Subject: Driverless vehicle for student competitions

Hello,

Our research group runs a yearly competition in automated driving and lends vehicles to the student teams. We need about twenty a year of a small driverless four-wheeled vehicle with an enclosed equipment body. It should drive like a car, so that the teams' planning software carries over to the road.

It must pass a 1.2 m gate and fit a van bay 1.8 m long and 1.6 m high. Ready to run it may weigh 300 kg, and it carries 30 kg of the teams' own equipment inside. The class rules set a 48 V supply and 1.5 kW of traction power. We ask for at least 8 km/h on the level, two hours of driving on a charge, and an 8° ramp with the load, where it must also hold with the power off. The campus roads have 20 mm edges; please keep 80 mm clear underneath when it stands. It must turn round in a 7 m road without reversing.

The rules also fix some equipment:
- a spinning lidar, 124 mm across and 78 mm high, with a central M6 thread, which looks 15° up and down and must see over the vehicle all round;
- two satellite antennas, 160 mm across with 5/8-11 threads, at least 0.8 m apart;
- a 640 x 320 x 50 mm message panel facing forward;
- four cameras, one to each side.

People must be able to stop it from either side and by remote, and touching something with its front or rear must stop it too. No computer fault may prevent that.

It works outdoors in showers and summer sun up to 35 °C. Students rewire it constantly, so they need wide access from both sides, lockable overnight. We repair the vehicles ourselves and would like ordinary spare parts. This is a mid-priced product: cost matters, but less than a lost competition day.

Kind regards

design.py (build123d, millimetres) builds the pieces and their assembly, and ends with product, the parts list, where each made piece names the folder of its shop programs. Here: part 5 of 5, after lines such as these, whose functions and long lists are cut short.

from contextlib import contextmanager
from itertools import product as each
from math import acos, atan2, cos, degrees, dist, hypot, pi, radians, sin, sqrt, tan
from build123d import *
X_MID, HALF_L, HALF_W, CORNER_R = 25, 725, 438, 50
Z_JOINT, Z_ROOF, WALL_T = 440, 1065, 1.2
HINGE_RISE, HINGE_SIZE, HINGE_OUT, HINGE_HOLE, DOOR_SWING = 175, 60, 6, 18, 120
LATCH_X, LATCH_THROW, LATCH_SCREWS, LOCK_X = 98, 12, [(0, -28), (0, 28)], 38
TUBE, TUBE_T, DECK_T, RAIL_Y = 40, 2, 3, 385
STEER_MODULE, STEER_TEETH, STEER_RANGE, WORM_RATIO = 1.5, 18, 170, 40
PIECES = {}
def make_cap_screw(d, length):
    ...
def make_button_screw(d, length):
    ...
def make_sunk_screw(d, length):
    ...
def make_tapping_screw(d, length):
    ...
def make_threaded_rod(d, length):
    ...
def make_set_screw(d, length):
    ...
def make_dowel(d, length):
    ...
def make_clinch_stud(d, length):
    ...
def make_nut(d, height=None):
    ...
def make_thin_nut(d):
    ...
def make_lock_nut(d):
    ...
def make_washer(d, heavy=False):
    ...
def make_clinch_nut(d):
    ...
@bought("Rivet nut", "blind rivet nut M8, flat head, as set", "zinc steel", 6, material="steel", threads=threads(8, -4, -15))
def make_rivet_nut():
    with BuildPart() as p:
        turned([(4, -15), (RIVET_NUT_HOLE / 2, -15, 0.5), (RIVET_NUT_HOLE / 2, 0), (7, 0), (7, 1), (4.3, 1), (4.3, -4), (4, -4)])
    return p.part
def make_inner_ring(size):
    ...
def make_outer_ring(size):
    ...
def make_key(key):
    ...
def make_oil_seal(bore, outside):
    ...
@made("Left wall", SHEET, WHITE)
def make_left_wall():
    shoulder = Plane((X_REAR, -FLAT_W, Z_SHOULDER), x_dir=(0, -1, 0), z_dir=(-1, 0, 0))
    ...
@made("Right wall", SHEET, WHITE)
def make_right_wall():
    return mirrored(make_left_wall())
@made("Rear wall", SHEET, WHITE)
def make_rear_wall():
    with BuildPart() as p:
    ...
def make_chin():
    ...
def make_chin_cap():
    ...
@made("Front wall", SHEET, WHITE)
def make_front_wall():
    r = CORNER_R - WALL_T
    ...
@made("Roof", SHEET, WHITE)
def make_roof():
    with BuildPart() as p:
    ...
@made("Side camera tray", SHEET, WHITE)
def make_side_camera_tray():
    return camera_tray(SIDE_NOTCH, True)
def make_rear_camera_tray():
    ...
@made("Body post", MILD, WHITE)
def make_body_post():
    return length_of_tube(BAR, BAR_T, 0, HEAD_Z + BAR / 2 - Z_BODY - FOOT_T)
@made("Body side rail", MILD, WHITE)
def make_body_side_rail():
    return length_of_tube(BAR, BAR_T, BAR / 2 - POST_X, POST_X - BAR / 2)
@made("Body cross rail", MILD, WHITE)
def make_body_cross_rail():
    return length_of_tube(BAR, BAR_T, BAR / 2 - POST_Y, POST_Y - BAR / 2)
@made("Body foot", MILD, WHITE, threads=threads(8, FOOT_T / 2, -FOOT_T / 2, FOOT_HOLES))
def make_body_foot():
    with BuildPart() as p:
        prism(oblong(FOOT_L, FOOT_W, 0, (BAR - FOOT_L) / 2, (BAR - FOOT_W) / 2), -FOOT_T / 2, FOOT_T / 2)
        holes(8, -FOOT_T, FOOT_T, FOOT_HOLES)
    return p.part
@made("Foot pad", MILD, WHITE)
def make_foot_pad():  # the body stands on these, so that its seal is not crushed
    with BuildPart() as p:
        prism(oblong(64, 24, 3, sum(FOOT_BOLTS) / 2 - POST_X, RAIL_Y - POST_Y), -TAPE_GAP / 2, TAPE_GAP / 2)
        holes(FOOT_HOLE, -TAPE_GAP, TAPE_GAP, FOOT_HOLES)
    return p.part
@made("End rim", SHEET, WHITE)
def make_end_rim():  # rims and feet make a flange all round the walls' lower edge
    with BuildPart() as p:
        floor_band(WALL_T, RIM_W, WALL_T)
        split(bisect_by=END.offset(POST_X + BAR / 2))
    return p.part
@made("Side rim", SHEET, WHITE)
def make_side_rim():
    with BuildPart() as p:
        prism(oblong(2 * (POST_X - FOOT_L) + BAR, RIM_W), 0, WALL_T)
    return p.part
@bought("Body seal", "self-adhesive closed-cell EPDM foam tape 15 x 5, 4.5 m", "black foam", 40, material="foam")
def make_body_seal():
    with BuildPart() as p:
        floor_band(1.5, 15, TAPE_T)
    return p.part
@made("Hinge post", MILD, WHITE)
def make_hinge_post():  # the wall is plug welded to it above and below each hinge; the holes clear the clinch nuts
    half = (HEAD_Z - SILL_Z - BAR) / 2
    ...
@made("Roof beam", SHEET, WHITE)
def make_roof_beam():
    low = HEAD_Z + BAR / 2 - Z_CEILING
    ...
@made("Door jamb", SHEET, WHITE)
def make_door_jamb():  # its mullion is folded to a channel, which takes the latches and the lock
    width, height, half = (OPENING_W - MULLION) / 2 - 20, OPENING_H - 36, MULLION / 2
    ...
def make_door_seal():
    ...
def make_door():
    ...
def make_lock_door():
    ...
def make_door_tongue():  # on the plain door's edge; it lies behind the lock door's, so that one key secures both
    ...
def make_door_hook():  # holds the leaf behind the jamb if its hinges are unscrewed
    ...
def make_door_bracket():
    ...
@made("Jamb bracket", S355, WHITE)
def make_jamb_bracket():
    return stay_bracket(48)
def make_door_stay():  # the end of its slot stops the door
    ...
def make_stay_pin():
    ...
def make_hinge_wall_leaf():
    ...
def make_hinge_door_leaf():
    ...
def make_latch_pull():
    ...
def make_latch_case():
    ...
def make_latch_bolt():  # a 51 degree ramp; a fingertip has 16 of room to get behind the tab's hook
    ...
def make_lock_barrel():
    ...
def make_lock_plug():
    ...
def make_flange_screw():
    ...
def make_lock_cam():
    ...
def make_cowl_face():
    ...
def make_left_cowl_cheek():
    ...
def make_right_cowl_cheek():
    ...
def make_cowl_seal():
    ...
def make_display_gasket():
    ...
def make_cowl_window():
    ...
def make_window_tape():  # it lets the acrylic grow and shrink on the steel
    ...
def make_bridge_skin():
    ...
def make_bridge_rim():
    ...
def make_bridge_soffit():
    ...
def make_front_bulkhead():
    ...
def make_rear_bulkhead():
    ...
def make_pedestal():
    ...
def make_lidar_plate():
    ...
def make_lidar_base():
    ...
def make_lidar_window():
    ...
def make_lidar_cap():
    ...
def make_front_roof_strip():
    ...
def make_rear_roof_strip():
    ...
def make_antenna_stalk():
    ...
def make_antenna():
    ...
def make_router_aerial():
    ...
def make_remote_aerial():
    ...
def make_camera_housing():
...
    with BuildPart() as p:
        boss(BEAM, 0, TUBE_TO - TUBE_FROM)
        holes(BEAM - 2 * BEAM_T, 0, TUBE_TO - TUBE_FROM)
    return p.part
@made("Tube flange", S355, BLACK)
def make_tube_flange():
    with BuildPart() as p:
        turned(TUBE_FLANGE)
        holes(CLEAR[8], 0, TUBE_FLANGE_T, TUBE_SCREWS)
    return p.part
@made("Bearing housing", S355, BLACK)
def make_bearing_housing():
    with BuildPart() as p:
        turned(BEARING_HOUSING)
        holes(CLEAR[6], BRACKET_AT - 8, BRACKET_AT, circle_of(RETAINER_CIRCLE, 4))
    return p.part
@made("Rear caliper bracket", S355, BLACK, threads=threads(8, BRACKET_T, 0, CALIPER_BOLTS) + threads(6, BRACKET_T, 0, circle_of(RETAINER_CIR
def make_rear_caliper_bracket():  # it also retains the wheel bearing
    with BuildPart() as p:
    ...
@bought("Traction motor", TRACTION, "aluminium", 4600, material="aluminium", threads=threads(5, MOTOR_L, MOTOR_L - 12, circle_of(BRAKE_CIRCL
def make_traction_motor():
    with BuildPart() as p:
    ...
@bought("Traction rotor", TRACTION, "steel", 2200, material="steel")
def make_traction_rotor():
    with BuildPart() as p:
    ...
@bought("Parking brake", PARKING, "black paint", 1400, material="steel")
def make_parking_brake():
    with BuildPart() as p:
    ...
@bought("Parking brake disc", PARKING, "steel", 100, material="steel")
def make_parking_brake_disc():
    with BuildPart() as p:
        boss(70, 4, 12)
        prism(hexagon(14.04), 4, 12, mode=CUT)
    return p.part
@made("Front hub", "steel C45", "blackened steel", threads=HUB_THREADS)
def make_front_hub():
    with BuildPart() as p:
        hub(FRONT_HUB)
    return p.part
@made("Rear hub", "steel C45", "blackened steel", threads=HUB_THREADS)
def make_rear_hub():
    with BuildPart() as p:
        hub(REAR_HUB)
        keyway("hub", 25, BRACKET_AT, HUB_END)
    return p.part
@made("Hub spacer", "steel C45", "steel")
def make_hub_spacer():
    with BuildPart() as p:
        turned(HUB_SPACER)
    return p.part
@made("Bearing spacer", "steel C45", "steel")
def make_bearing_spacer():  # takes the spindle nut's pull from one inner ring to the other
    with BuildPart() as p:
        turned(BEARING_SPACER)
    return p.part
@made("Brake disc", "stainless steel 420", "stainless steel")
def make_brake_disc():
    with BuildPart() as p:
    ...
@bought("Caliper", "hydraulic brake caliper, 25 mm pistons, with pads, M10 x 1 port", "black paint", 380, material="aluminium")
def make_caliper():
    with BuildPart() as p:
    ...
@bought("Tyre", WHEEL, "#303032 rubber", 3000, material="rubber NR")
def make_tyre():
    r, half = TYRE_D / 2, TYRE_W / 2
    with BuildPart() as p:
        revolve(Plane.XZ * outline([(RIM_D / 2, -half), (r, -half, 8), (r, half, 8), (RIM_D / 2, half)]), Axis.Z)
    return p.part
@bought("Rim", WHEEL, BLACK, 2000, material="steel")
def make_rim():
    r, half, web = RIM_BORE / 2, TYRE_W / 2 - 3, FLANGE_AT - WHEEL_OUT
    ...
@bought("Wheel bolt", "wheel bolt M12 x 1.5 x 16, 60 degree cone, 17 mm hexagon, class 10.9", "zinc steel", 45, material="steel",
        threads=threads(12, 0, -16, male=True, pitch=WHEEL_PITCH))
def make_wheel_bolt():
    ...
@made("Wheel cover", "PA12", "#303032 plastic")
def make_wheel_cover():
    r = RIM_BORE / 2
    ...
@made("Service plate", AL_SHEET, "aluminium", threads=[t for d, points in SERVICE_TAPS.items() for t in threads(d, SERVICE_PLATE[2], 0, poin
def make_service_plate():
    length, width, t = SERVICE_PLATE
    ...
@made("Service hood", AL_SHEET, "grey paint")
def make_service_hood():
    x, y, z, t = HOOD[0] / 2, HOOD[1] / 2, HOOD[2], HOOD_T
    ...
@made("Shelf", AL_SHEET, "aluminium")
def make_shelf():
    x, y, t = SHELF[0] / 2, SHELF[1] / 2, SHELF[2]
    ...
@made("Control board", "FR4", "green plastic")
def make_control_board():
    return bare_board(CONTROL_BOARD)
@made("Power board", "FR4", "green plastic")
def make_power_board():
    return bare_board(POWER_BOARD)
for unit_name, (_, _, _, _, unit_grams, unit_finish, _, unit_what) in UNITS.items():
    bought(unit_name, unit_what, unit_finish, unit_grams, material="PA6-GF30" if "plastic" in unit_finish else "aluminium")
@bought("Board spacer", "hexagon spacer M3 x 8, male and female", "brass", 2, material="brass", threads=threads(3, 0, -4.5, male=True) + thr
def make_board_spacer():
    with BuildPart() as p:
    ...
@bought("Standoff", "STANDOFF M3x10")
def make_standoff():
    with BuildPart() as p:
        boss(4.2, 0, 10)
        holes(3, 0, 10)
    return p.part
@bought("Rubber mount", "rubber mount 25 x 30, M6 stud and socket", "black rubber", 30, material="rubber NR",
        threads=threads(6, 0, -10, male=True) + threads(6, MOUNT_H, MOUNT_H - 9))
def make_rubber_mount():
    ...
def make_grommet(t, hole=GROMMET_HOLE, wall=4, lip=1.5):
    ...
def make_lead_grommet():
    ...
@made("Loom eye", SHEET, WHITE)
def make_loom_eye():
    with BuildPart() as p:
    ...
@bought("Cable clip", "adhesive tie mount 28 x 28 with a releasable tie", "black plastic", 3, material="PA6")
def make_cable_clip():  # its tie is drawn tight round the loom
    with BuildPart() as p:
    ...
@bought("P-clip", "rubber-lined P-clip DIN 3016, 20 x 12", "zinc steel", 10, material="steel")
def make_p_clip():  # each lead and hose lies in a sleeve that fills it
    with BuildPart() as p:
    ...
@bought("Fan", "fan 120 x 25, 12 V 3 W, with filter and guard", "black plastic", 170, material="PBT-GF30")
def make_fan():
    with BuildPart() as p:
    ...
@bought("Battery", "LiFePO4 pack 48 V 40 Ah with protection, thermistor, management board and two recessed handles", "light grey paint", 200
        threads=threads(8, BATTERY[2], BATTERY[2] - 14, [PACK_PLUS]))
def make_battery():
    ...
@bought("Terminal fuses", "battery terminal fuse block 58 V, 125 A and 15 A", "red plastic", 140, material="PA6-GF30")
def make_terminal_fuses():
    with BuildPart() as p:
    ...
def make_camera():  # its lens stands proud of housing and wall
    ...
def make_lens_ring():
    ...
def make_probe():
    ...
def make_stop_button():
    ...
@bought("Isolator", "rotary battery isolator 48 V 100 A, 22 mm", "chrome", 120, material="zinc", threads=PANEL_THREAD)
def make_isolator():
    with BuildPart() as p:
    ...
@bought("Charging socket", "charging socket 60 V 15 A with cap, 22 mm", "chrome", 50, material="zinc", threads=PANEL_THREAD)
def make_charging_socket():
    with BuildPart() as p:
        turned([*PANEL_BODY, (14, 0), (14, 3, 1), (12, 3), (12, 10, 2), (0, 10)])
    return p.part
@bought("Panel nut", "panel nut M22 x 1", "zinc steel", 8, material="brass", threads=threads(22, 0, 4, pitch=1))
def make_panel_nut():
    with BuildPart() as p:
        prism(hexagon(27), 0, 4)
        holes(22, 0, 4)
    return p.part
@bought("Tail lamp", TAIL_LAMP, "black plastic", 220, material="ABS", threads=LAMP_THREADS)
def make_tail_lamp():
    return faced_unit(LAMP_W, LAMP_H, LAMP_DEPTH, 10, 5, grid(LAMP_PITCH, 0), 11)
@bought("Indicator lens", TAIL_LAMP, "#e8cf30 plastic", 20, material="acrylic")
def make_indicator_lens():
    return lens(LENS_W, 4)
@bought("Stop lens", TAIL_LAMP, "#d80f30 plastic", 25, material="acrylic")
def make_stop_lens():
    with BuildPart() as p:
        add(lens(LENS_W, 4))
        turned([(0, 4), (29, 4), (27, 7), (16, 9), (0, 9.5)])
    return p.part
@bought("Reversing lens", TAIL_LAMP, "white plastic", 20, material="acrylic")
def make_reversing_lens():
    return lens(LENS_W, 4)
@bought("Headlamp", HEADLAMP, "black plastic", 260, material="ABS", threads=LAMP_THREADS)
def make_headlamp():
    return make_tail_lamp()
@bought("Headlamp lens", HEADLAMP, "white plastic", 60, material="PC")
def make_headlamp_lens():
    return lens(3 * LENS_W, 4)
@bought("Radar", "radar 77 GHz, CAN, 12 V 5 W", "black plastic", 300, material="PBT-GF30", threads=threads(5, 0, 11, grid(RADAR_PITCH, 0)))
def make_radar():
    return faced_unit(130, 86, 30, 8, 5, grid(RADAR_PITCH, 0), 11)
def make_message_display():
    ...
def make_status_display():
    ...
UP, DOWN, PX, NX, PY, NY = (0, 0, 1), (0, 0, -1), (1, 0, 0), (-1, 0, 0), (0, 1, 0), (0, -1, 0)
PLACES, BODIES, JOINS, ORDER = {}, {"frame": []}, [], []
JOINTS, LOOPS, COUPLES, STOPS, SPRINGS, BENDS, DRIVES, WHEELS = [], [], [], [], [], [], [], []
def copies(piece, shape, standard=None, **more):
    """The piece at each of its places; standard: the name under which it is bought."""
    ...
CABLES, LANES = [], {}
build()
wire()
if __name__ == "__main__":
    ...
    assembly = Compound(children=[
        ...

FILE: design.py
        *copies("Rear camera tray", make_rear_camera_tray()),  # Rear camera tray
        *copies("Chin", make_chin()),  # Chin
        *copies("Chin cap", make_chin_cap()),  # Chin cap
        *copies("Cowl seal", make_cowl_seal()),  # Cowl seal
        *copies("Display gasket", make_display_gasket()),  # Display gasket
        *copies("Message display", make_message_display()),  # Message display
        *copies("Cowl face", make_cowl_face()),  # Cowl face
        *copies("Left cowl cheek", make_left_cowl_cheek()),  # Left cowl cheek
        *copies("Right cowl cheek", make_right_cowl_cheek()),  # Right cowl cheek
        *copies("Window tape", make_window_tape()),  # Window tape
        *copies("Cowl window", make_cowl_window()),  # Cowl window
        *copies("Lead grommet", make_lead_grommet()),  # Lead grommet
        *copies("Front camera housing", make_front_camera_housing()),  # Front camera housing
        *copies("Camera", make_camera()),  # Camera
        *copies("Lens ring", make_lens_ring()),  # Lens ring
        *copies("Probe", make_probe()),  # Probe
        *copies("Stop button", make_stop_button()),  # Stop button
        *copies("Front roof strip", make_front_roof_strip()),  # Front roof strip
        *copies("Antenna stalk", make_antenna_stalk()),  # Antenna stalk
        *copies("Antenna", make_antenna()),  # Antenna
        *copies("Rear roof strip", make_rear_roof_strip()),  # Rear roof strip
        *copies("Bridge skin", make_bridge_skin()),  # Bridge skin
        *copies("Front bulkhead", make_front_bulkhead()),  # Front bulkhead
        *copies("Bridge soffit", make_bridge_soffit()),  # Bridge soffit
        *copies("Bridge rim", make_bridge_rim()),  # Bridge rim
        *copies("Rear bulkhead", make_rear_bulkhead()),  # Rear bulkhead
        *copies("Status display", make_status_display()),  # Status display
        *copies("Router aerial", make_router_aerial()),  # Router aerial
        *copies("Remote aerial", make_remote_aerial()),  # Remote aerial
        *copies("Pedestal", make_pedestal()),  # Pedestal
        *copies("Lidar plate", make_lidar_plate()),  # Lidar plate
        *copies("Lidar base", make_lidar_base()),  # Lidar base
        *copies("Lidar window", make_lidar_window()),  # Lidar window
        *copies("Lidar cap", make_lidar_cap()),  # Lidar cap
        *copies("Camera housing", make_camera_housing()),  # Camera housing
        *copies("Door seal", make_door_seal()),  # Door seal
        *copies("Door", make_door()),  # Door
        *copies("Door bracket", make_door_bracket()),  # Door bracket
        *copies("Door tongue", make_door_tongue()),  # Door tongue
        *copies("Door stay", make_door_stay()),  # Door stay
        *copies("Stay pin", make_stay_pin()),  # Stay pin
        *copies("Hinge wall leaf", make_hinge_wall_leaf()),  # Hinge wall leaf
        *copies("Hinge door leaf", make_hinge_door_leaf()),  # Hinge door leaf
        *copies("Latch pull", make_latch_pull()),  # Latch pull
        *copies("Latch case", make_latch_case()),  # Latch case
        *copies("Latch bolt", make_latch_bolt()),  # Latch bolt
        *copies("Door hook", make_door_hook()),  # Door hook
        *copies("Lock door", make_lock_door()),  # Lock door
        *copies("Lock barrel", make_lock_barrel()),  # Lock barrel
        *copies("Lock plug", make_lock_plug()),  # Lock plug
        *copies("Lock cam", make_lock_cam()),  # Lock cam
        *copies("Flange screw", make_flange_screw()),  # Flange screw
        *copies("Bearing 6002 inner", make_inner_ring(6002), "BEARING 6002"),  # Bearing 6002 inner
        *copies("Bearing 6002 outer", make_outer_ring(6002), "BEARING 6002"),  # Bearing 6002 outer
        *copies("Bearing 6003 inner", make_inner_ring(6003), "BEARING 6003"),  # Bearing 6003 inner
        *copies("Bearing 6003 outer", make_outer_ring(6003), "BEARING 6003"),  # Bearing 6003 outer
        *copies("Bearing 6203 inner", make_inner_ring(6203), "BEARING 6203"),  # Bearing 6203 inner
        *copies("Bearing 6203 outer", make_outer_ring(6203), "BEARING 6203"),  # Bearing 6203 outer
        *copies("Bearing 6204 inner", make_inner_ring(6204), "BEARING 6204"),  # Bearing 6204 inner
        *copies("Bearing 6204 outer", make_outer_ring(6204), "BEARING 6204"),  # Bearing 6204 outer
        *copies("Bearing 6205 inner", make_inner_ring(6205), "BEARING 6205"),  # Bearing 6205 inner
        *copies("Bearing 6205 outer", make_outer_ring(6205), "BEARING 6205"),  # Bearing 6205 outer
        *copies("Button screw M5x10", make_button_screw(5, 10), "ISO7380 M5x10"),  # Button screw M5x10
        *copies("Button screw M6x10", make_button_screw(6, 10), "ISO7380 M6x10"),  # Button screw M6x10
        *copies("Button screw M6x12", make_button_screw(6, 12), "ISO7380 M6x12"),  # Button screw M6x12
        *copies("Button screw M8x16", make_button_screw(8, 16), "ISO7380 M8x16"),  # Button screw M8x16
        *copies("Button screw M8x25", make_button_screw(8, 25), "ISO7380 M8x25"),  # Button screw M8x25
        *copies("Cap screw M3x6", make_cap_screw(3, 6), "ISO4762 M3x6"),  # Cap screw M3x6
        *copies("Cap screw M4x6", make_cap_screw(4, 6), "ISO4762 M4x6"),  # Cap screw M4x6
        *copies("Cap screw M4x8", make_cap_screw(4, 8), "ISO4762 M4x8"),  # Cap screw M4x8
        *copies("Cap screw M4x10", make_cap_screw(4, 10), "ISO4762 M4x10"),  # Cap screw M4x10
        *copies("Cap screw M4x12", make_cap_screw(4, 12), "ISO4762 M4x12"),  # Cap screw M4x12
        *copies("Cap screw M4x20", make_cap_screw(4, 20), "ISO4762 M4x20"),  # Cap screw M4x20
        *copies("Cap screw M4x30", make_cap_screw(4, 30), "ISO4762 M4x30"),  # Cap screw M4x30
        *copies("Cap screw M5x16", make_cap_screw(5, 16), "ISO4762 M5x16"),  # Cap screw M5x16
        *copies("Cap screw M5x50", make_cap_screw(5, 50), "ISO4762 M5x50"),  # Cap screw M5x50
        *copies("Cap screw M6x16", make_cap_screw(6, 16), "ISO4762 M6x16"),  # Cap screw M6x16
        *copies("Cap screw M6x30", make_cap_screw(6, 30), "ISO4762 M6x30"),  # Cap screw M6x30
        *copies("Cap screw M6x75", make_cap_screw(6, 75), "ISO4762 M6x75"),  # Cap screw M6x75
        *copies("Cap screw M8x16", make_cap_screw(8, 16), "ISO4762 M8x16"),  # Cap screw M8x16
        *copies("Cap screw M8x25", make_cap_screw(8, 25), "ISO4762 M8x25"),  # Cap screw M8x25
        *copies("Cap screw M8x70", make_cap_screw(8, 70), "ISO4762 M8x70"),  # Cap screw M8x70
        *copies("Cap screw M10x20", make_cap_screw(10, 20), "ISO4762 M10x20"),  # Cap screw M10x20
        *copies("Cap screw M10x30", make_cap_screw(10, 30), "ISO4762 M10x30"),  # Cap screw M10x30
        *copies("Cap screw M10x45", make_cap_screw(10, 45), "ISO4762 M10x45"),  # Cap screw M10x45
        *copies("Cap screw M20x70", make_cap_screw(20, 70), "ISO4762 M20x70"),  # Cap screw M20x70
        *copies("Clinch nut M4", make_clinch_nut(4), "CLINCH M4"),  # Clinch nut M4
        *copies("Clinch nut M5", make_clinch_nut(5), "CLINCH M5"),  # Clinch nut M5
        *copies("Clinch nut M6", make_clinch_nut(6), "CLINCH M6"),  # Clinch nut M6
        *copies("Clinch stud M4x10", make_clinch_stud(4, 10), "STUD M4x10"),  # Clinch stud M4x10
        *copies("Clinch stud M6x18", make_clinch_stud(6, 18), "STUD M6x18"),  # Clinch stud M6x18
        *copies("Dowel 4x12", make_dowel(4, 12), "ISO2338 4x12"),  # Dowel 4x12
        *copies("Dowel 6x20", make_dowel(6, 20), "ISO2338 6x20"),  # Dowel 6x20
        *copies("Grommet 1.2", make_grommet(1.2), "grommet 50 x 42 for 1.2 mm sheet", finish="black rubber", grams=6, material="rubber EPDM"),  # Grommet 1.2
        *copies("Grommet 1.5", make_grommet(1.5), "grommet 50 x 42 for 1.5 mm sheet", finish="black rubber", grams=6, material="rubber EPDM"),  # Grommet 1.5
        *copies("Grommet 3", make_grommet(3), "grommet 50 x 42 for 3 mm sheet", finish="black rubber", grams=6, material="rubber EPDM"),  # Grommet 3
        *copies("Heavy washer M8", make_washer(8, heavy=True), "heavy washer DIN 7349 for M8", finish="zinc steel", material="steel"),  # Heavy washer M8
        *copies("Heavy washer M12", make_washer(12, heavy=True), "heavy washer DIN 7349 for M12", finish="zinc steel", material="steel"),  # Heavy washer M12
        *copies("Heavy washer M16", make_washer(16, heavy=True), "heavy washer DIN 7349 for M16", finish="zinc steel", material="steel"),  # Heavy washer M16
        *copies("Hub key", make_key("hub"), "parallel key DIN 6885 A 8 x 7 x 40", finish="steel", material="steel"),  # Hub key
        *copies("Layshaft key", make_key("layshaft"), "parallel key DIN 6885 A 6 x 6 x 18", finish="steel", material="steel"),  # Layshaft key
        *copies("Lock nut M6", make_lock_nut(6), "ISO7040 M6"),  # Lock nut M6
        *copies("Lock nut M10", make_lock_nut(10), "ISO7040 M10"),  # Lock nut M10
        *copies("Lock nut M12", make_lock_nut(12), "ISO7040 M12"),  # Lock nut M12
        *copies("Lock nut M16", make_lock_nut(16), "ISO7040 M16"),  # Lock nut M16
        *copies("Lock nut M20", make_lock_nut(20), "ISO7040 M20"),  # Lock nut M20
        *copies("Motor key", make_key("motor"), "parallel key DIN 6885 A 5 x 5 x 20", finish="steel", material="steel"),  # Motor key
        *copies("Nut M4", make_nut(4), "ISO4032 M4"),  # Nut M4
        *copies("Nut M16", make_nut(16), "ISO4032 M16"),  # Nut M16
        *copies("Oil seal 15x26", make_oil_seal(15, 26), "shaft seal DIN 3760 15 x 26 x 7", finish="black rubber", grams=5, material="rubber NBR"),  # Oil seal 15x26
        *copies("Oil seal 17x30", make_oil_seal(17, 30), "shaft seal DIN 3760 17 x 30 x 7", finish="black rubber", grams=5, material="rubber NBR"),  # Oil seal 17x30
        *copies("Set screw M6x12", make_set_screw(6, 12), "ISO4026 M6x12"),  # Set screw M6x12
        *copies("Sunk screw M5x10", make_sunk_screw(5, 10), "ISO10642 M5x10"),  # Sunk screw M5x10
        *copies("Sunk screw M6x90", make_sunk_screw(6, 90), "ISO10642 M6x90"),  # Sunk screw M6x90
        *copies("Tapping screw 4.2x13", make_tapping_screw(4.2, 13), "TAPPING 4.2x13"),  # Tapping screw 4.2x13
        *copies("Thin nut M8", make_thin_nut(8), "ISO4035 M8"),  # Thin nut M8
        *copies("Thin nut M10", make_thin_nut(10), "ISO4035 M10"),  # Thin nut M10
        *copies("Thin nut M12", make_thin_nut(12), "ISO4035 M12"),  # Thin nut M12
        *copies("Thin nut M16", make_thin_nut(16), "ISO4035 M16"),  # Thin nut M16
        *copies("Thin nut M20", make_thin_nut(20), "ISO4035 M20x1.5"),  # Thin nut M20
        *copies("Threaded rod M6x270", make_threaded_rod(6, 270), "ROD M6x270"),  # Threaded rod M6x270
        *copies("Washer M16", make_washer(16), "ISO7089 M16"),  # Washer M16
    ])

    product = {
        "name": "Autonomous vehicle competition platform",
        "yearly": 20,
        # Chassis screws without a lock nut go in with thread locker. Roof fittings, cameras, probes, latches and the doors' corners are
        #   bedded in sealant, and grommets to the outside are filled with it round their leads. Neither is listed as a join
        # Cables and hoses are laid and plugged as their ends go in, and have no steps of their own
        "pieces": PIECES, "bodies": BODIES, "joins": JOINS, "order": ORDER,
        "joints": JOINTS, "loops": LOOPS, "couples": COUPLES, "stops": STOPS, "springs": SPRINGS, "bends": BENDS, "drives": DRIVES,
        "rolls": {"along": NX, "wheels": WHEELS, "driven_by": "rear left wheel"},
        # 48 V: battery (40 Ah, 100 A peak), 125 A terminal fuse, isolator, 100 A main fuse; 16 mm2 red and black leads, neither tied to the frame.
        #   Charging socket: 10 A, 2.5 mm2, red from the 15 A terminal fuse and black from the pack's minus terminal.
        # 48 V switched, behind the contactor: traction controller (three 10 mm2 phases and the Hall and encoder lead to the traction motor)
        #   and, by a 20 A fuse, the steering driver (power and encoder leads to the steering motor). The precharger bridges the contactor
        #   with 47 ohms (1.1 A) while the coil is called for, and passes the call on once both drives' capacitors are charged.
        # 24 V 15 A, from its converter, 7.2 A drawn: brake actuator (four hoses to the calipers) and computer, which feeds the four cameras.
        # 12 V 15 A, from its converter, 11.8 A drawn: control board, power board and safety relay. Each 12 V and 24 V cable holds both poles.
        # Control board, on CAN with both drives, brake actuator and computer: outputs for contactor, parking brake, headlamps and tail lamps;
        #   inputs for angle sensor, remote receiver and the safety relay's two signal contacts.
        # Stop loop (yellow), 2.6 A: the four buttons, the receiver's stop contact and the safety relay, which watches both bumper edges, lie in
        #   series in the feed of the contactor's coil, the parking brake and both drives' enable inputs. Each cuts the drives and sets the
        #   brake without the firmware.
        # Power board, one fuse each: lidar, displays, router, switch, fans, radar, inertial unit (two antennas), probe controller (eight probes).
        # Data to the computer: radar, probe controller, inertial unit and both displays; lidar and router by the switch.
        #   Router and remote receiver have coaxial leads to their aerials in the pedestal.
        "cables": CABLES,
        "tools": [{"on": "Battery hatch-1", "at": [X_MID, 0, Z_JOINT + DECK_T], "payload_kg": 30}],
        "carries": [{"on": ["Battery hatch-1"], "newtons": 300}],
        "show": [
            {"move": {"differential": 180}, "seconds": 1.2},
            {"move": {"differential": 225, "front left damper": 22, "front right damper": 8}, "seconds": 0.4},
            {"move": {"differential": 270, "front left damper": 0, "front right damper": 0, "rear left damper": 22, "rear right damper": 8}, "seconds": 0.4},
            {"move": {"differential": 315, "rear left damper": 0, "rear right damper": 0}, "seconds": 0.4},
            {"move": {"steering": STEER_RANGE}, "seconds": 0.6},
            {"move": {"steering": -STEER_RANGE}, "seconds": 1.1},
            {"move": {"steering": 0}, "seconds": 0.6},
            {"move": {"left front latch": LATCH_THROW, "left rear latch": LATCH_THROW, "left rear lock": 90}, "seconds": 0.4},
            {"move": {"left rear door": DOOR_SWING}, "seconds": 0.7},
            {"move": {"left front door": DOOR_SWING}, "seconds": 0.7},
        ],
        "spec": {"grams": 226000, "volts": 48, "watts": 1500},
    }
